**Hand-over after the visit: blocking diode for DC combiner boxes**

The customer builds combiner boxes for solar strings of up to 1,000 V DC. When a string is shaded or faulty, its neighbours feed current back into it. They want one anti-reverse diode power module per string, 100,000 a year.

**Electrical**
- 100 A continuous, with at most 1.3 V lost at that current.
- Blocks reverse peaks of 1,400 V.
- Survives 1.5 kA for 10 ms, until their fuse clears.
- Withstands 2,500 V AC for one minute between circuit and mounting face; the heat sink is earthed.
- Surface path: 30 mm between terminals, and 15 mm from live to earthed metal, mounting screws included.

**Fit**
- Sink: two M5 or M6 screws 80 mm apart, tightened to 3 N m. Heads with washers stand 8 mm high and 12 mm wide.
- Terminals 1 (cathode) and 3 (anode): M5, 40 mm apart on the line of the mounting holes, 15.2 and 24.8 mm inboard of the nearest one. Terminal faces are 30 ±1 mm above the sink.
- Lugs or bars up to 4 mm thick, tightened to 4 N m. Cables may lift a terminal with 35 N.
- Space per module: 105 x 28 mm.
- 160 g at most; sixteen go into a box that is lifted by hand.

**Duty**
Dry, dusty enclosure. Each module's share of the sink is 0.4 K/W, in air at 40 °C. It warms and cools daily for 15 years. A failed module is swapped whole.

**Family**
Dual-diode and thyristor versions will follow in the same case. They need a third M5 position midway between the other two, and four small control pins beyond terminal 3.

**Money and means**
Works cost: 9 dollars. We package power semiconductors and have no wafer line. The soldering furnace has time for only one pass per module.

# The design

All heights are above the heat sink. x runs from the midpoint between the mounting holes, with terminal 1 on the negative side.

## What 100 A into an earthed sink demands

1. **Heat.** I buy a glass-passivated silicon chip, 13 mm square, rated 1,600 V and 110 A. With a drop of 0.82 V plus 2.8 mΩ, it loses 82 + 28 = 110 W at 100 A. I allow 150 °C at the junction. With 0.4 K/W in the sink and about 0.2 in the grease, some 0.4 K/W is left for the module.

2. **Forces.** 4 N m on M5 gives 4 / (0.2 x 0.005) = 4 kN of clamp load, which must stay out of the solder. I take the cable lift as 40 N.

## Insulating the chip without trapping its heat

3. **Insulation inside.** A live base on a 0.5 mm silicone pad (1.5 W/m K) over 1,000 mm² would add 0.33 K/W, and the mounting screws would need insulating too. A 0.63 mm alumina tile under a 14 mm square heat path costs 0.00063 / (24 x 0.000196) = 0.13 K/W. The test puts 2.5 / 0.63 = 4 kV/mm on it; alumina bears about 15.

4. **Alumina, for the price.** Aluminium nitride would save about 0.12 K/W, or 13 K. The junction doesn't need it, so the 9 dollars decide for alumina.

5. **Everything in one row.** A 15 mm terminal strap beside a 14 mm buffer is already 29 mm wide, and the space is 28. So strap, chip, bridge and strap follow each other along a 53 x 19 mm tile. It carries two copper islands 3 mm apart and a copper foil underneath, all 0.3 mm thick, with a bare border of 1.5 mm.

6. **A 3 mm copper baseplate.** It spreads the heat and carries everything. A 4 mm plate would add 18 g to the 143 g module and use up the 160 g limit.

7. **A bow against a bow.** Copper shrinks more than alumina, so soldering pulls the plate hollow, by an estimated 0.27 mm between the holes. I coin it convex first, to a radius of 3,000 mm: 80² / (8 x 3,000) = 0.27 mm.

## Fifteen years of warm days

8. **Molybdenum on both sides of the chip.** Over 13 mm and 100 K, copper outgrows silicon by 0.018 mm and molybdenum by 0.003 mm. Both buffers are 0.6 mm thick. The lower is 14 mm square; the upper is 11 mm and leaves the chip's glass rim free.

9. **An arched bridge.** An 11 x 1 mm copper strip joins the upper buffer to the anode island. Run straight, it would pass 0.6 mm above the chip's edge; arched, it clears it by 1.2 mm.

10. **Straps that flex.** Solid 12 mm copper posts up to the terminals would take the module past 160 g, and would pass tightening torque to the solder. A 15 x 1 mm strap doubles back above its foot in an arm 11.7 mm long. Case and resin outgrow the copper by about 0.05 mm in 100 K. The arm turns that into some 40 N at the solder, an estimate still to be tested.

## Terminals that take a spanner

11. **A loose nut under a folded strap.** The nut sits in a hexagonal pocket of the lid and stands 0.4 mm above it. Tightening draws it against the strap, so the clamp load closes through metal. The strap's hole is 6.5 x 5.5 mm, longer along the strap, because height errors become an offset over the nut once the top is folded.

12. **Screw length.** M5 x 12 leaves 12 − 1.3 − 0.8 − 4 − 1 = 4.9 mm below the strap with the thickest lug, enough for the 4.7 mm nut. Without a lug, the tip stops 0.8 mm above the floor of a blind well.

13. **Grooves.** The bare pads lie 27 mm apart, short of the 30 asked. Two cross grooves, 1.7 mm deep, bring the surface path to about 33 mm.

## A soft fill under a hard one

14. **Two fills.** Gel alone would let a cable pull on the solder; epoxy alone would grip the chip rigidly. So gel covers the circuit up to 14.5 mm, 3 mm above the bridge, and epoxy fills from there to 22.3 mm. The epoxy keys through a 3 mm hole in each strap: 40 N on 3 x 1 mm is 13 MPa.

15. **Room to swell.** About 10 cm³ of gel grows by 0.85 cm³ in 85 K. A closed bell under the lid dips 0.5 mm into it and holds 2.1 cm³ of air. I estimate 1.1 bar over ambient when hot, or 0.11 MPa x 1,100 mm² = 121 N of lift. A dam behind the anode strap keeps gel out of the end bay, where it couldn't reach the bell.

16. **Holding the case down.** Each mounting screw clamps a brass bush, so the plastic doesn't creep under its head. A hexagonal collar, buried in the floor, holds the case. Swelling and both cables put at most 113 N on one collar, or 3.5 MPa on 32 mm² of plastic in shear.

17. **One case for the family.** The third nut pocket and strap slot, and four pin slots, stay empty here. The third position has its folding ridge too: a nut there stands 0.4 mm above the lid, and without the ridge its strap would have nothing to fold over at that height. The slots end on hard epoxy.

## Making 100,000 a year

- **Housing and lid:** PBT-GF30 V0, injection moulded. The housing is moulded round the bushes, its cheeks cored from below and its sides drafted 1°. The lid is cored from below, and its slots lie along the mould's pull.
- **Baseplate:** copper ETP, pierced, blanked, coined and nickel plated.
- **Tile:** alumina, tape cast, fired, ground, and metallised only under the copper.
- **Foil and islands:** copper ETP, blanked and left bare for brazing.
- **Buffers:** molybdenum, blanked, then nickelled to take solder.
- **Bridge and straps:** copper ETP, from progressive dies, with 1.2 mm inside radii. The straps are nickelled with their tops straight, and necked to 12.6 mm where they will fold.
- **Bushes:** brass C260, cold headed and nickelled.
- **Bought:** chip, M5 nuts, M5 x 12 screws with captive washers.

## Assembly in one soldering pass

1. Braze foil and islands to the tile.
2. Stack baseplate, tile, buffers, chip, bridge and upright straps in a jig with solder preforms; solder in one pass.
3. Lower the housing over the straps on pins and glue it to the baseplate with silicone.
4. Pour, degas and cure the gel.
5. Put on the lid. Meter degassed epoxy through the empty strap slot and let it set cold, so that the bell keeps its air.
6. Drop in the nuts and fold the straps onto them.
7. Test drop, leakage and isolation; fit the screws.

## Check against the brief

- **100 A on the given sink:** to be tested. With an estimated 0.25 K/W in the module, 40 + 110 x 0.85 = 134 °C at the junction.
- **Drop, 1.3 V:** 1.10 V expected at the chip; to be tested.
- **1,400 V reverse:** chip rated 1,600 V; module to be tested.
- **1.5 kA for 10 ms:** to be tested; I rate the module at 2 kA.
- **2,500 V isolation:** to be tested on every module.
- **Surface paths:** met outside the fills; about 33 mm between terminals (30 asked), and about 16.5 mm from terminal 1 to the nearest mounting screw's head (15 asked). The grooves are at least 2.4 mm wide, above the 1.5 mm they need to count in dust.
- **Sink holes and terminals:** met; 80 mm and 40 mm, with faces at 30.4 mm (30 ±1 asked). A 12 mm washer has only 0.1 mm of room each side in its well, so the sink's holes must be well placed. The customer has yet to confirm their tolerance; if it is too wide, the wells must grow.
- **Lugs of 4 mm:** met at nominal sizes, with 0.2 mm of screw beyond the nut; a short screw may end just inside it.
- **4 N m and 3 N m:** to be tested. The nut puts 4,000 / 18.5 = 216 MPa on the strap and will bed in. If too little clamp load is left after warm cycles, the strap needs a smaller hole or the nut a wider face. The bushes may bed slightly into the baseplate.
- **35 N lift:** to be tested; the stresses above are low, but at 40 N the strap's fold may see about 120 MPa. Copper softened in the furnace yields near 70 MPa; folding hardens it again, and how far must be measured before the strap's thickness is released.
- **Space:** met; 94.1 x 25 mm of the 105 x 28 mm, gate scars included.
- **Mass:** met; 143 g of the 160 g.
- **15 years of cycles:** to be tested. The strap's arm may see about 190 MPa by an elastic sum, above the yield of softened copper, and the long solder joint between tile and baseplate may tire first. Both need a life sum for some 5,500 daily cycles before release.
- **Swapped whole:** two terminal screws and two mounting screws free it from above; doing so safely waits for the means to disconnect, below.
- **Family:** met in the case; the third position, with its ridge, and four pin slots are there. Once a third strap fills its slot, the epoxy will need another way in.
- **9 dollars:** not costed. Alumina and the shared case serve it, but pieces, labour and testing must be priced at 100,000 a year before release.

Trade-offs I accept: the cooling face may creep to about 0.15 mm convex as the solder relaxes, and the mounting screws must pull it flat. The case isn't hermetic, and it can't be repaired.

Its terminals are bare: in daylight they carry up to 1,000 V DC, and the other strings keep terminal 1 live even when its own string is off. Protection from touch is missed as things stand. Before release, the customer's box must have a guard over them, and a means to disconnect every string and the box's output before the guard comes off. Both have to be worked out with the customer: where bars and cables leave the terminals, what holds the guard clear of screw heads that stand 40 mm above the sink with the thickest lug, and where switches for 1,000 V DC can sit. The model shows the module alone and has neither the guard nor the means to disconnect yet.

design.py (build123d, millimetres) builds the pieces and their assembly, and ends with product, the parts list, where each made piece names the folder of its shop programs. Its other words: bodies: what moves as one, the first standing still; joins: how the copies of a body hold; joints: a tree, each at 0 in the pose drawn; holds_by: the pair that keeps a setting, or hand, or load; stops: copies that meet at the end of a range; order: each copy with the way it comes from, and how far; show: about six seconds of the product at work; stands: false if it is held, hung or bolted down; mounted: what a wall, door or bench holds; set: formed after fitting; comes_out: pulls right out; part_of: the larger machine; in_place: wound, tied or threaded where it sits; yearly: how many are made in a year; spec: the ratings, loads, sizes and flows of such a product; tools: tool points with their payload.

FILE: design.py
"""Anti-reverse diode power module, 110 A, 1600 V: anode at terminal 3, cathode at terminal 1."""
from functools import cache
from math import cos, radians, tan

from build123d import *


# Standard faces: TO-240AA holes (module 20) for the heat sink, M5 terminals for ring lugs or bars
mount_pitch, mount_d = 80, 6.3
terminal_pitch, middle_x = 20, -4.8
mounts = [(-mount_pitch / 2, 0), (mount_pitch / 2, 0)]
terminal_x = [middle_x + i * terminal_pitch for i in (-1, 0, 1)]
terminals = [(x, 0) for x in terminal_x]

# Baseplate
base_l, base_w, base_r, die_roll = 91.6, 22.8, 1.5, 0.3
base_t = 3
bow_r = 3000  # coined convex toward the heat sink, 0.27 between the holes; soldering pulls it flat, as drawn

# Housing; heights are above the heat sink
length, width, edge_r = 94, 25, 0.3
rim_z, floor_z, cheek_z, shoulder_z, seam_z = 0.5, 5.8, 16.5, 21.7, 23
shoulder_l, tower_l, well_w = 81, 67, 12.2
side_draft, end_draft, fine_draft = 1, 2, 0.5
scar_y, scar_z, scar_size, scar_h = 9.5, 3.8, (1.8, 1.2), 0.1  # scars of the two gates
parting_z = 3.5  # the mould's parting steps up to the gates
wall, inner_r, room_l, room_w, play = 1.8, 0.8, 64.6, 20, 0.1
lip_h, rebate_l, rebate_w, glue_gap = 1.5, 65.4, 22.4, 0.2  # bonded joints of lid, housing and baseplate
dam_x, dam_t, dam_z = 23.4, 1.4, 15.5  # cross wall that ends the gel behind the anode strap
seat_z, rebate_z = base_t + glue_gap, seam_z - lip_h - glue_gap
lip_l, lip_w = rebate_l - 2 * glue_gap, rebate_w - 2 * glue_gap

# Mounting bush, moulded into the floor of the screw well
bush_d, bush_proud, bush_chamfer = 8.4, 0.3, 0.2
collar_af, collar_t = 10.4, 0.8
bush_h = floor_z + bush_proud - base_t
collar_z = (seat_z + floor_z - collar_t) / 2 - base_t
bush_places = [Location((x, y, base_t), (0, 0, 30)) for x, y in mounts]

# Lid
top_z, step_z, step_x, land_r = 29, 26, 24, 0.2
groove_x, groove_w, groove_depth = (-15.2, 4.8), 2.6, 1.7
pocket_af, pocket_depth, pocket_lead, tip_d = 8.2, 4.3, 0.4, 6
slot_l, slot_w, leg_x = 16, 1.4, 6.2
gate_x, gate_l, gate_y, gate_depth = 28.4, 5, 9.5, 2.4
rib_w, rib_h = 1.8, 1.2
pin_y, pin_size = (-7.5, -2.9, 2.9, 7.5), (1.8, 1)
boss_wall, groove_wall, tip_depth = 1.4, 1, 9.3
guide_l, strap_lead = 15.4, 0.8  # the slots narrow downward to centre the straps, and have a lead-in
bell_x, bell_size, bell_t, bell_dip = -9.3, (17.4, 17), 1.2, 0.5
slot_x = [x + side * leg_x for x, side in zip(terminal_x, (-1, 1, 1))]
ceiling_z, nut_z, lip_z = top_z - wall, top_z - pocket_depth, seam_z - lip_h

# Substrate and chip stack; sizes are (length, width)
tile_size, tile_t, tile_r, tile_border = (53, 19), 0.63, 0.5, 1.5
foil_t, foil_r, cathode_l, island_gap = 0.3, 1, 28, 3
chip_x, chip_a, silicon_t, solder_t = -10, 13, 0.4, 0.05
# four solder films lie under the bridge's head and one under its foot; the chip is drawn with the odd three
chip_t = silicon_t + 3 * solder_t
lower_a, upper_a, buffer_t, buffer_r = 14, 11, 0.6, 0.5
foil_size = (tile_size[0] - 2 * tile_border, tile_size[1] - 2 * tile_border)
cathode_size = (cathode_l, foil_size[1])
anode_size = (foil_size[0] - cathode_l - island_gap, foil_size[1])
island_z = base_t + foil_t + tile_t
copper_z = island_z + foil_t

# M5 screw with captive spring and plain washers GB/T 9074.13, nut ISO 4032
screw_d, screw_pitch, head_af, head_h, head_chamfer = 5, 0.8, 8, 3.5, 1.1
dish_d, dish_depth, dish_slope = 6.8, 0.4, 30
cross_l, cross_w, cross_depth, cross_slope, cone_slope = 4.8, 1, 2.6, 60, 18
washer_d, washer_t = 12, 0.8
spring_d, spring_t, spring_r, spring_gap = 8, 1.3, 0.4, 0.5
shank_d, shank_l, washer_bore = 4.4, 3.4, 4.6  # the thread is rolled after the washers are on, and keeps them
screw_turn, spring_turn = (-10, 5), (150, 255)
screw_l, nut_h, thread_chamfer = 12, 4.7, 0.5  # the screw fills the nut through a lug of up to 4

# Terminal strap: x from the screw's axis, z from the sole of its foot
strip_t, strap_w, pad_front, pad_clip = 1, 15, 6.5, 0.8
neck_w, neck_from = 12.6, 5.4
fold_r = 1.2  # a tighter fold would craze the nickel
bend_r, toe_x, heel_x, arm_z = 1.2, 4.7, -5.5, 6
pad_slot = (6.5, 5.5)  # oblong along the strap, so that it lies over the nut wherever the fold falls
anchor_d, anchor_z = 3, 14
pad_z = nut_z + nut_h - copper_z
washer_z = copper_z + pad_z + strip_t
head_z = washer_z + washer_t + spring_t
# middle line from toe to leg: the foot reaches under the arm, so the strap stands; the arm flexes in the gel
strap_line = [(toe_x, strip_t / 2), (heel_x, strip_t / 2), (heel_x, arm_z), (leg_x, arm_z)]

# Anode bridge: x from the chip's middle, z from the top of the islands
bridge_w, arch_x, arch_z, bridge_end, vent_d = 11, (6.3, 11.3), 6.8, 18.5, 2
bridge_head = 2 * buffer_t + chip_t + strip_t / 2
bridge_line = [(-upper_a / 2, bridge_head), (arch_x[0], bridge_head), (arch_x[0], arch_z),
               (arch_x[1], arch_z), (arch_x[1], strip_t / 2), (bridge_end, strip_t / 2)]

# Levels of the fills
gel_z, epoxy_z = 14.5, 22.3  # the epoxy stands above the edge of the lid's lip

# Places of the soldered pieces
foil_place = Location((middle_x, 0, base_t))
tile_place = Location((middle_x, 0, base_t + foil_t))
cathode_place = Location((middle_x - (foil_size[0] - cathode_size[0]) / 2, 0, island_z))
anode_place = Location((middle_x + (foil_size[0] - anode_size[0]) / 2, 0, island_z))
stack_place = Location((chip_x, 0, copper_z))
chip_place = Location((chip_x, 0, copper_z + buffer_t))
upper_place = Location((chip_x, 0, copper_z + buffer_t + chip_t))
terminal_places = [Location((terminal_x[0], 0, 0), (0, 0, 180)), Location((terminal_x[2], 0, 0))]
strap_places = [Pos(Z=copper_z) * place for place in terminal_places]

FROM_LEFT = (Align.MIN, Align.CENTER)


def level(z):
    return Plane.XY.offset(z)


def lean(height, draft):
    return height * tan(radians(draft))


def width_at(z):
    """Outside width of the drafted case."""
    return width - 2 * lean(z - rim_z, side_draft)


def lower_rooms():
    """The inside of the housing up to the top of the dam: the gel's chamber, and the end bay behind the dam."""
    with BuildPart() as rooms:
        with BuildSketch(level(dam_z)) as plan:
            Rectangle(room_l, room_w)
            with Locations((dam_x, 0)):
                Rectangle(dam_t, width, mode=Mode.SUBTRACT)
            fillet(plan.vertices(), inner_r)
        extrude(amount=base_t - dam_z, taper=-fine_draft)
    return rooms.solids().sort_by(Axis.X)


def upper_room():
    """The inside of the housing from the top of the dam to the level of the epoxy."""
    with BuildPart() as room:
        with BuildSketch(level(dam_z)):
            RectangleRounded(room_l, room_w, inner_r)
        extrude(amount=epoxy_z - dam_z, taper=-fine_draft)
    return room.part


@cache
def housing_outside():
    """The housing before it is cored from below: tower, sloped cheeks, screw wells and upper room."""
    side = [(length / 2, rim_z), (length / 2, parting_z), (length / 2 - lean(cheek_z - parting_z, end_draft), cheek_z),
            (shoulder_l / 2, shoulder_z), (tower_l / 2, shoulder_z), (tower_l / 2, seam_z)]
    with BuildPart() as body:
        with BuildSketch(level(rim_z)):
            Rectangle(2 * length, width)
        extrude(amount=seam_z - rim_z, taper=side_draft)
        with BuildSketch(Plane.XZ):
            Polygon(*side, *[(-x, z) for x, z in reversed(side)], align=None)
        extrude(amount=width, both=True, mode=Mode.INTERSECT)
        cheeks = body.edges().filter_by(lambda e: abs(e.center().X) > tower_l / 2 + play)
        fillet([e for e in cheeks if e.bounding_box().size.Z > play or e.center().Z > floor_z], edge_r)
        with BuildSketch(level(floor_z)):  # screw wells, open to the ends
            with GridLocations(length, 0, 2, 1):
                SlotCenterToCenter(length - mount_pitch, well_w)
        extrude(amount=shoulder_z - floor_z, taper=-side_draft, mode=Mode.SUBTRACT)
        add(upper_room(), mode=Mode.SUBTRACT)
        with BuildSketch(level(rebate_z)):  # rebate all round for the lid's lip
            RectangleRounded(rebate_l, rebate_w, edge_r)
        extrude(amount=seam_z - rebate_z, taper=-fine_draft, mode=Mode.SUBTRACT)
        with BuildSketch(Plane.YZ.offset(length / 2 + scar_h)):  # two oval gate scars on the end face
            with Locations((-scar_y, scar_z), (scar_y, scar_z)):
                SlotOverall(*scar_size, rotation=90)
        extrude(amount=-wall)
    return body.part


def housing_shell():
    """The cored housing, still without the room that its two bushes take."""
    x0, x1 = room_l / 2 + wall, length / 2 - wall - edge_r
    y0, y1 = well_w / 2 + wall, width_at(base_t) / 2 - wall
    with BuildPart() as cores:  # the four cheeks are cored from below
        with BuildSketch(level(base_t)):
            Polygon((x0, y0 - wall), (x0 + 2 * wall, y0), (x1, y0), (x1, y1), (x0, y1), align=None)
        extrude(amount=shoulder_z - wall - base_t, taper=fine_draft)
        chamfer(cores.edges().group_by(Axis.Z)[-1].sort_by(Axis.X)[-1], x1 - shoulder_l / 2)
        fillet([e for e in cores.edges() if e.center().Z > base_t + play], inner_r)
        mirror(about=Plane.XZ)
        mirror(about=Plane.YZ)
    with BuildPart() as shell:
        add(housing_outside())
        add([*lower_rooms(), cores.part], mode=Mode.SUBTRACT)
        with BuildSketch(level(rim_z)):  # recess for the baseplate, with room for glue round it and on it
            RectangleRounded(base_l + 2 * glue_gap, base_w + 2 * glue_gap, base_r)
        extrude(amount=seat_z - rim_z, taper=fine_draft, mode=Mode.SUBTRACT)
    return shell.part


def make_housing():
    with BuildPart() as housing:
        add(housing_shell())
        with Locations(bush_places):
            add(make_bush(), mode=Mode.SUBTRACT)
            Hole(mount_d / 2)
    return housing.part


def bell():
    """Hangs from the lid into the gel and keeps a sealed cushion of air, into which the warm gel swells."""
    depth = ceiling_z - gel_z + bell_dip
    with BuildPart() as walls:
        with BuildSketch(level(ceiling_z)):
            with Locations((bell_x, 0)):
                RectangleRounded(*bell_size, inner_r + bell_t)
        extrude(amount=-depth, taper=fine_draft)
        with BuildSketch(level(ceiling_z)):
            with Locations((bell_x, 0)):
                RectangleRounded(*[a - 2 * bell_t for a in bell_size], inner_r)
        extrude(amount=-depth, taper=-fine_draft, mode=Mode.SUBTRACT)
    return walls.part


@cache
def lid_outside():
    """The lid before it is cored: lands, grooves, gate step and all that opens upward."""
    ridge_x, ridge_z = leg_x - strip_t / 2 - fold_r, nut_z + nut_h
    ridge_r = leg_x - slot_w / 2 - ridge_x
    with BuildPart() as body:
        with BuildSketch(level(seam_z)):
            RectangleRounded(tower_l, width_at(seam_z), edge_r + land_r)
        extrude(amount=top_z - seam_z, taper=side_draft)
        with BuildSketch(level(step_z)):  # gate step
            with Locations((step_x, 0)):
                Rectangle(tower_l / 2, 2 * width, align=FROM_LEFT)
        extrude(amount=top_z - step_z, taper=-side_draft, mode=Mode.SUBTRACT)
        with BuildSketch(level(top_z)):  # creepage grooves
            with Locations([(x, 0) for x in groove_x]):
                Rectangle(groove_w, 2 * width)
        extrude(amount=-groove_depth, taper=end_draft, mode=Mode.SUBTRACT)
        fillet(body.edges().group_by(Axis.Z)[-1], land_r)
        with BuildSketch(level(step_z)):  # rib between the gate pockets
            with Locations((step_x - wall, 0)):
                Rectangle(tower_l / 2 - play - step_x + wall, rib_w, align=FROM_LEFT)
        extrude(amount=rib_h, taper=end_draft)
        fillet(body.edges(Select.LAST).group_by(Axis.Z)[-1].sort_by(Axis.X)[-1], edge_r)
        with BuildSketch(level(seam_z)):  # lip all round, set in the epoxy
            RectangleRounded(lip_l, lip_w, edge_r)
        extrude(amount=-lip_h, taper=fine_draft)
        with BuildSketch(level(lip_z)):  # closed ends of the wells for the screw tips, set in the epoxy
            with Locations(terminals):
                Circle(tip_d / 2 + boss_wall)
        extrude(amount=top_z - tip_depth - boss_wall - lip_z, taper=side_draft)
        add(bell())
        for af, depth, draft in (pocket_af + 2 * pocket_lead, pocket_lead, 45), (pocket_af, pocket_depth, fine_draft):
            with BuildSketch(level(top_z)):  # nut pockets and their lead-in
                with Locations(terminals):
                    RegularPolygon(af / 2, 6, major_radius=False, rotation=30)
            extrude(amount=-depth, taper=draft, mode=Mode.SUBTRACT)
        with BuildSketch(level(nut_z)):
            with Locations(terminals):
                Circle(tip_d / 2)
        extrude(amount=pocket_depth - tip_depth, taper=side_draft, mode=Mode.SUBTRACT)
        for x in slot_x:  # strap slots
            with BuildSketch(Plane.YZ.offset(x)):
                with Locations((0, top_z)):
                    Polygon((-slot_l / 2, 0), (-guide_l / 2, -wall), (guide_l / 2, -wall), (slot_l / 2, 0), align=None)
            extrude(amount=slot_w / 2, both=True, mode=Mode.SUBTRACT)
        for place in (*terminal_places, Location((middle_x, 0, 0))):  # rounded ridge, level with the nut, to fold the strap over
            across = Plane(place * Plane.XZ.location * Pos(ridge_x, ridge_z - ridge_r))
            with BuildSketch(across):
                Rectangle(ridge_r, ridge_r, align=Align.MIN)
            extrude(amount=neck_w / 2 + edge_r, both=True, mode=Mode.SUBTRACT)
            with BuildSketch(across):
                Circle(ridge_r)
                Rectangle(ridge_r, ridge_r, align=Align.MIN, mode=Mode.INTERSECT)
            extrude(amount=neck_w / 2 + edge_r, both=True)
        with BuildSketch(level(step_z)):  # gate pockets and their pin slots, empty in a diode module
            with Locations((gate_x, 0)), GridLocations(0, gate_y + rib_w / 2, 1, 2):
                Rectangle(gate_l, gate_y - rib_w / 2)
        extrude(amount=-gate_depth, taper=side_draft, mode=Mode.SUBTRACT)
        with BuildSketch(level(step_z)):
            with Locations([(gate_x, y) for y in pin_y]):
                Rectangle(*pin_size)
        extrude(amount=lip_z - step_z, mode=Mode.SUBTRACT)
    return body.part


@cache
def make_lid():
    start, inside_w = slot_x[0] - slot_w / 2, room_w - play
    with BuildPart() as boss:  # round a nut pocket; its chamfer leads the strap into the slot
        with BuildSketch(level(ceiling_z)):
            RegularPolygon(pocket_af / 2 + boss_wall, 6, major_radius=False, rotation=30)
        extrude(amount=nut_z - boss_wall - ceiling_z, taper=fine_draft)
        chamfer(boss.edges().group_by(Axis.Z)[0], strap_lead)
        with BuildSketch(level(lip_z)):
            Circle(tip_d / 2 + boss_wall)
        extrude(amount=nut_z - lip_z, taper=-side_draft)
    with BuildPart() as core:  # the underside is cored to an even wall, its ends flush with the slots
        for left, right, roof in ((start, slot_x[-1] + slot_w / 2, ceiling_z),
                                  (terminal_x[-1], gate_x - gate_l / 2 - boss_wall, step_z - wall)):
            with BuildSketch(level(roof)):
                with Locations((left, 0)):
                    Rectangle(right - left, inside_w + 2 * lean(ceiling_z - roof, fine_draft), align=FROM_LEFT)
            extrude(amount=lip_z - roof, taper=-fine_draft)
        chamfer(core.edges().filter_by(Axis.Y).group_by(Axis.Z)[1].sort_by(Axis.X)[0], strap_lead)
        with BuildSketch(level(ceiling_z)):
            with Locations([(x, 0) for x in groove_x]):
                Rectangle(groove_w + 2 * groove_wall, width)
        extrude(amount=-groove_depth, taper=end_draft, mode=Mode.SUBTRACT)
        fillet(core.edges().filter_by(Axis.X).group_by(Axis.Z)[-1], inner_r)
        with Locations(terminals):
            add(boss.part, mode=Mode.SUBTRACT)
        add(bell(), mode=Mode.SUBTRACT)
    with BuildPart() as lid:
        add(lid_outside())
        add(core.part, mode=Mode.SUBTRACT)
    return lid.part


def make_baseplate():
    with BuildPart() as baseplate:
        with BuildSketch():
            RectangleRounded(base_l, base_w, base_r)
        extrude(amount=base_t)
        fillet(baseplate.edges().group_by(Axis.Z)[0], die_roll)
        with Locations(mounts):
            Hole(mount_d / 2)
    return baseplate.part


def make_bush():
    """The mounting screw clamps it on the baseplate; its collar, buried in the well's floor, holds the housing down."""
    with BuildPart() as bush:
        with BuildSketch():
            Circle(bush_d / 2)
        extrude(amount=bush_h)
        chamfer(bush.edges().sort_by(Axis.Z)[-1], bush_chamfer)
        with BuildSketch(level(collar_z)):
            RegularPolygon(collar_af / 2, 6, major_radius=False)
        extrude(amount=collar_t)
        Hole(mount_d / 2)
    return bush.part


def plate(size, thickness, corner_r):
    with BuildPart() as flat:
        with BuildSketch():
            RectangleRounded(*size, corner_r)
        extrude(amount=thickness)
    return flat.part


def make_ceramic_tile():
    return plate(tile_size, tile_t, tile_r)


def make_backing_foil():
    return plate(foil_size, foil_t, foil_r)


def make_cathode_island():
    return plate(cathode_size, foil_t, foil_r)


def make_anode_island():
    return plate(anode_size, foil_t, foil_r)


def make_lower_buffer():
    return plate((lower_a, lower_a), buffer_t, buffer_r)


def make_upper_buffer():
    return plate((upper_a, upper_a), buffer_t, buffer_r)


def make_diode_chip():
    # cathode below, anode on top; the glass rim round the upper buffer is not drawn
    with BuildPart() as chip:
        with BuildSketch():
            Rectangle(chip_a, chip_a)
        extrude(amount=chip_t)
    return chip.part


def bent_strip(points, radii, strip_w):
    """Copper strip along a middle line in x and z, with the inside radii of its bends."""
    with BuildPart() as strip:
        with BuildSketch(Plane.XZ):
            with BuildLine():
                FilletPolyline(*points, radius=[r + strip_t / 2 for r in radii])
            trace(line_width=strip_t)
        extrude(amount=strip_w / 2, both=True)
    return strip.part


def make_anode_bridge():
    """Arches clear of the chip's rim and the cathode island; the hole vents the solder."""
    with BuildPart() as bridge:
        add(bent_strip(bridge_line, [bend_r] * 4, bridge_w))
        Hole(vent_d / 2)
    return bridge.part


def make_terminal_strap():
    """As it sits, folded down on the nut; the neck makes it fold over the lid's ridge."""
    pad = [(leg_x, pad_z + strip_t / 2), (-pad_front, pad_z + strip_t / 2)]
    with BuildPart() as strap:
        add(bent_strip(strap_line + pad, [bend_r] * 3 + [fold_r], strap_w))
        chamfer(strap.edges().filter_by(Axis.Z).group_by(Axis.X)[0], pad_clip)
        with BuildSketch(level(pad_z - fold_r)):
            Polygon((neck_from - (strap_w - neck_w) / 2, strap_w / 2), (neck_from, neck_w / 2),
                    (leg_x + strip_t, neck_w / 2), (leg_x + strip_t, strap_w / 2), align=None)
            mirror(about=Plane.XZ)
            SlotOverall(*pad_slot)
        extrude(amount=fold_r + strip_t, mode=Mode.SUBTRACT)
        with BuildSketch(Plane.YZ.offset(leg_x)):  # the epoxy keys into this hole
            with Locations((0, anchor_z)):
                Circle(anchor_d / 2)
        extrude(amount=strip_t, both=True, mode=Mode.SUBTRACT)
    return strap.part


def gel_room():
    with BuildPart() as room:
        add(lower_rooms()[0])
        split(bisect_by=level(gel_z), keep=Keep.BOTTOM)
    return room.part


def make_gel_fill():
    """Covers substrate, chip, bridge and the straps' arms; it swells into the lid's bell when hot."""
    buried = [foil_place * make_backing_foil(), tile_place * make_ceramic_tile(),
              cathode_place * make_cathode_island(), anode_place * make_anode_island(),
              stack_place * make_lower_buffer(), chip_place * make_diode_chip(),
              upper_place * make_upper_buffer(), stack_place * make_anode_bridge(),
              *[place * make_terminal_strap() for place in strap_places], bell()]
    with BuildPart() as gel:
        add(gel_room())
        add(buried, mode=Mode.SUBTRACT)
    return gel.part


def make_epoxy_fill():
    """One hard cap from wall to wall, under every slot of the lid; it sets the lid and the straps in the housing."""
    with BuildPart() as epoxy:
        add([*lower_rooms(), upper_room()])
        add([gel_room(), make_lid(), *[place * make_terminal_strap() for place in strap_places]], mode=Mode.SUBTRACT)
    return epoxy.solids().sort_by(SortBy.VOLUME)[-1]  # it enters neither the bell nor the wells for the screw tips


def hexagon(height, corner):
    """A screw head or nut, its corners turned off at both ends."""
    inner, outer = head_af / 2 - play, head_af / 2 / cos(radians(30)) + play
    with BuildPart() as body:
        with BuildSketch():
            RegularPolygon(head_af / 2, 6, major_radius=False)
        extrude(amount=height)
        with BuildSketch(Plane.XZ):
            Polygon((0, 0), (inner, 0), (outer, corner), (outer, height - corner), (inner, height), (0, height), align=None)
        revolve(axis=Axis.Z, mode=Mode.INTERSECT)
    return body.part


def make_nut():
    with BuildPart() as nut:
        add(hexagon(nut_h, thread_chamfer))
        Hole(screw_d / 2)
    return nut.part


def make_terminal_screw():
    with BuildPart() as screw:
        with BuildSketch(level(-shank_l)):
            Circle(screw_d / 2)
        extrude(amount=shank_l - screw_l)
        chamfer(screw.edges().sort_by(Axis.Z)[0], thread_chamfer)
        with BuildSketch():
            Circle(shank_d / 2)
        extrude(amount=-shank_l)
        add(hexagon(head_h, head_chamfer))
        with BuildSketch(level(head_h)):
            Circle(dish_d / 2)
        extrude(amount=-dish_depth, taper=dish_slope, mode=Mode.SUBTRACT)
        with BuildSketch(level(head_h - dish_depth)):  # cross recess, size 2
            Rectangle(cross_l / 2, cross_l / 2)
        extrude(amount=-cross_depth, taper=cone_slope, mode=Mode.SUBTRACT)
        for angle in 45, 135:
            with BuildSketch(Plane.XZ.rotated((0, 0, angle))):
                with Locations((0, head_h - dish_depth)):
                    Trapezoid(cross_l, cross_depth, cross_slope, rotation=180, align=(Align.CENTER, Align.MIN))
            extrude(amount=cross_w / 2, both=True, mode=Mode.SUBTRACT)
    return screw.part


def make_spring_washer():
    # a split ring that stands twice as high when free; drawn pressed flat by the screw
    with BuildPart() as washer:
        with BuildSketch():
            Circle(spring_d / 2)
        extrude(amount=spring_t)
        fillet(washer.edges().filter_by(GeomType.CIRCLE), spring_r)
        Hole(washer_bore / 2)
        with BuildSketch():
            Rectangle(spring_d, spring_gap, align=FROM_LEFT)
        extrude(amount=spring_t, mode=Mode.SUBTRACT)
    return washer.part


def make_flat_washer():
    with BuildPart() as washer:
        with BuildSketch():
            Circle(washer_d / 2)
        extrude(amount=washer_t)
        Hole(washer_bore / 2)
    return washer.part


if __name__ == "__main__":
    bush, strap, nut = make_bush(), make_terminal_strap(), make_nut()
    screw, spring_washer, flat_washer = make_terminal_screw(), make_spring_washer(), make_flat_washer()
    used_x = terminal_x[::2]
    assembly = Compound(children=[
        Location((0, 0, 0)) * make_baseplate(),  # Baseplate-1
        foil_place * make_backing_foil(),  # Backing foil-1
        tile_place * make_ceramic_tile(),  # Ceramic tile-1
        cathode_place * make_cathode_island(),  # Cathode island-1
        anode_place * make_anode_island(),  # Anode island-1
        stack_place * make_lower_buffer(),  # Lower buffer-1
        chip_place * make_diode_chip(),  # Diode chip-1
        upper_place * make_upper_buffer(),  # Upper buffer-1
        stack_place * make_anode_bridge(),  # Anode bridge-1
        *[place * strap for place in strap_places],  # Terminal strap
        Location((0, 0, 0)) * make_housing(),  # Housing-1
        *[place * bush for place in bush_places],  # Bush
        Location((0, 0, 0)) * make_gel_fill(),  # Gel fill-1
        Location((0, 0, 0)) * make_epoxy_fill(),  # Epoxy fill-1
        Location((0, 0, 0)) * make_lid(),  # Lid-1
        *[Location((x, 0, nut_z), (0, 0, 30)) * nut for x in used_x],  # Nut
        *[Location((x, 0, washer_z)) * flat_washer for x in used_x],  # Flat washer
        *[Location((x, 0, washer_z + washer_t), (0, 0, a)) * spring_washer for x, a in zip(used_x, spring_turn)],  # Spring washer
        *[Location((x, 0, head_z), (0, 0, a)) * screw for x, a in zip(used_x, screw_turn)],  # Terminal screw
    ])

UP = [0, 0, 1]
CASE, BRIGHT = "#3c3e46 plastic", "nickel"
SCREWS = [("cathode screw", 1, terminal_x[0]), ("anode screw", 2, terminal_x[2])]
SCREW_UNIT = "hexagon head screw with cross recess and captive spring and plain washers M5x12, GB/T 9074.13"
UNIT_PIECES = ("Terminal screw", "Spring washer", "Flat washer")
product = {
    "name": "Anti-reverse diode power module, 110 A 1600 V",
    "yearly": 100000,
    "pieces": {
        "Housing": {"folder": "housing", "material": "PBT-GF30 V0", "finish": CASE},
        "Lid": {"folder": "lid", "material": "PBT-GF30 V0", "finish": CASE},
        "Baseplate": {"folder": "baseplate", "material": "copper ETP", "finish": BRIGHT},
        "Bush": {"folder": "bush", "material": "brass C260", "finish": BRIGHT},
        "Ceramic tile": {"folder": "ceramic_tile", "material": "ceramic Al2O3", "finish": "white ceramic"},
        "Backing foil": {"folder": "backing_foil", "material": "copper ETP", "finish": "copper"},
        "Cathode island": {"folder": "cathode_island", "material": "copper ETP", "finish": "copper"},
        "Anode island": {"folder": "anode_island", "material": "copper ETP", "finish": "copper"},
        "Lower buffer": {"folder": "lower_buffer", "material": "molybdenum", "finish": BRIGHT},
        "Upper buffer": {"folder": "upper_buffer", "material": "molybdenum", "finish": BRIGHT},
        "Anode bridge": {"folder": "anode_bridge", "material": "copper ETP", "finish": "copper"},
        "Terminal strap": {"folder": "terminal_strap", "material": "copper ETP", "finish": BRIGHT, "set": True},
        "Gel fill": {"folder": "gel_fill", "material": "silicone gel", "finish": "clear"},
        "Epoxy fill": {"folder": "epoxy_fill", "material": "cast epoxy", "finish": "black plastic"},
        "Diode chip": {"bought": "glass-passivated rectifier diode chip 13 x 13, 1600 V 110 A, 124 W",
                       "material": "silicon", "finish": "dark grey", "grams": 0.16},
        "Nut": {"bought": "ISO4032 M5"},
        "Flat washer": {"bought": SCREW_UNIT, "material": "steel", "finish": BRIGHT, "grams": 0.6},
        "Spring washer": {"bought": SCREW_UNIT, "material": "spring steel", "finish": BRIGHT, "grams": 0.3},
        "Terminal screw": {"bought": SCREW_UNIT, "material": "steel", "finish": BRIGHT, "grams": 3,
                           "threads": [{"male": True, "d": screw_d, "pitch": screw_pitch, "from": [0, 0, -shank_l], "to": [0, 0, -screw_l]}]},
    },
    "bodies": {"module": ["Baseplate-1"], **{name: [f"{piece}-{n}" for piece in UNIT_PIECES] for name, n, x in SCREWS}},
    "joins": [
        *[[foil, "Ceramic tile-1", "braze"] for foil in ("Backing foil-1", "Cathode island-1", "Anode island-1")],
        # soft solder, preforms in one furnace pass; the films are drawn as touching faces
        ["Backing foil-1", "Baseplate-1", "solder"],
        ["Terminal strap-1", "Cathode island-1", "solder"],
        ["Lower buffer-1", "Cathode island-1", "solder"],
        ["Diode chip-1", "Lower buffer-1", "solder"],
        ["Upper buffer-1", "Diode chip-1", "solder"],
        ["Anode bridge-1", "Upper buffer-1", "solder"],
        ["Anode bridge-1", "Anode island-1", "solder"],
        ["Terminal strap-2", "Anode island-1", "solder"],
        ["Housing-1", "Bush-1", "overmould"], ["Housing-1", "Bush-2", "overmould"],
        # silicone adhesive seals the gel in; the bead is not drawn
        ["Housing-1", "Baseplate-1", "glue"],
        # the epoxy wicks into the rebate round the lip; that film is not drawn
        ["Lid-1", "Housing-1", "glue"],
        ["Gel fill-1", "Housing-1", "glue"],
        *[["Epoxy fill-1", wetted, "glue"] for wetted in ("Housing-1", "Baseplate-1", "Lid-1", "Terminal strap-1", "Terminal strap-2")],
    ],
    "joints": [{"name": name, "type": "screw", "on": "module", "moves": name, "at": [x, 0, head_z], "axis": UP,
                "pitch": screw_pitch, "range": [0, 12 * 360], "comes_out": True,
                "holds_by": [f"Flat washer-{n}", f"Terminal strap-{n}"]} for name, n, x in SCREWS],
    "stops": [{"joint": name, "at": 0, "between": [f"Flat washer-{n}", f"Terminal strap-{n}"]} for name, n, x in SCREWS],
    "order": [
        {"group": "substrate", "steps": [
            {"put": ["Backing foil-1"]},
            {"put": ["Ceramic tile-1"], "from": UP, "travel": 10},
            {"put": ["Cathode island-1", "Anode island-1"], "from": UP, "travel": 10}]},
        {"group": "case", "steps": [
            {"put": ["Bush-1", "Bush-2"]},
            {"put": ["Housing-1"], "from": UP, "travel": 10}]},  # moulded over them
        {"put": ["Baseplate-1"]},
        {"put": ["@substrate"], "from": UP, "travel": 10},
        {"put": ["Lower buffer-1"], "from": UP, "travel": 10},
        {"put": ["Diode chip-1"], "from": UP, "travel": 10},
        {"put": ["Upper buffer-1"], "from": UP, "travel": 10},
        {"put": ["Anode bridge-1"], "from": UP, "travel": 15},
        {"put": ["Terminal strap-1", "Terminal strap-2"], "from": UP, "travel": 20},  # the soldering jig holds their tops at the slots' pitch
        {"put": ["@case"], "from": UP, "travel": 50},  # on pins through the mounting holes
        {"put": ["Gel fill-1"], "in_place": "poured"},
        {"put": ["Lid-1"], "from": UP, "travel": 35},  # draws the straps into line while only soft gel holds them
        {"put": ["Epoxy fill-1"], "in_place": "poured"},  # by a flat nozzle through the empty slot of terminal 2
        {"put": ["Nut-1", "Nut-2"], "from": UP, "travel": 25},  # the straps stand upright until now, and are folded next
        *[{"put": [f"{piece}-{n}" for piece in UNIT_PIECES], "from": UP, "travel": 15} for name, n, x in SCREWS],
    ],
    "show": [{"move": {"anode screw": 7 * 360}, "seconds": 1.5}, {"move": {"cathode screw": 7 * 360}, "seconds": 1.5},
             {"move": {"anode screw": 0}, "seconds": 1.5}, {"move": {"cathode screw": 0}, "seconds": 1.5}],
    # the box supplies the fuse and the mounting screws, and earths the baseplate through the heat sink
    "stands": False, "mounted": ["Baseplate-1"], "part_of": "DC combiner box with a heat sink",
    "spec": {"mates": [["Baseplate-1", "module 20"], ["Baseplate-1", "holes 80"], ["Nut-1", "M5"], ["Nut-2", "M5"]],
             "loads": [{"joint": "cathode screw", "newton_metres": 4}, {"joint": "anode screw", "newton_metres": 4},
                       {"on": "Terminal strap-1", "newtons": 40, "way": UP}, {"on": "Terminal strap-2", "newtons": 40, "way": UP}],
             "swap": {"pull": UP, "grip": "Housing-1", "live": False, "tools": True},
             # volts: repetitive peak reverse; ka: surge for 10 ms
             "volts": 1600, "amps": 110, "ka": 2, "watts_lost": 124, "cooling": "heat sink", "ip": 0,
             "size": [length, width, head_z + head_h], "grams": 143},
}
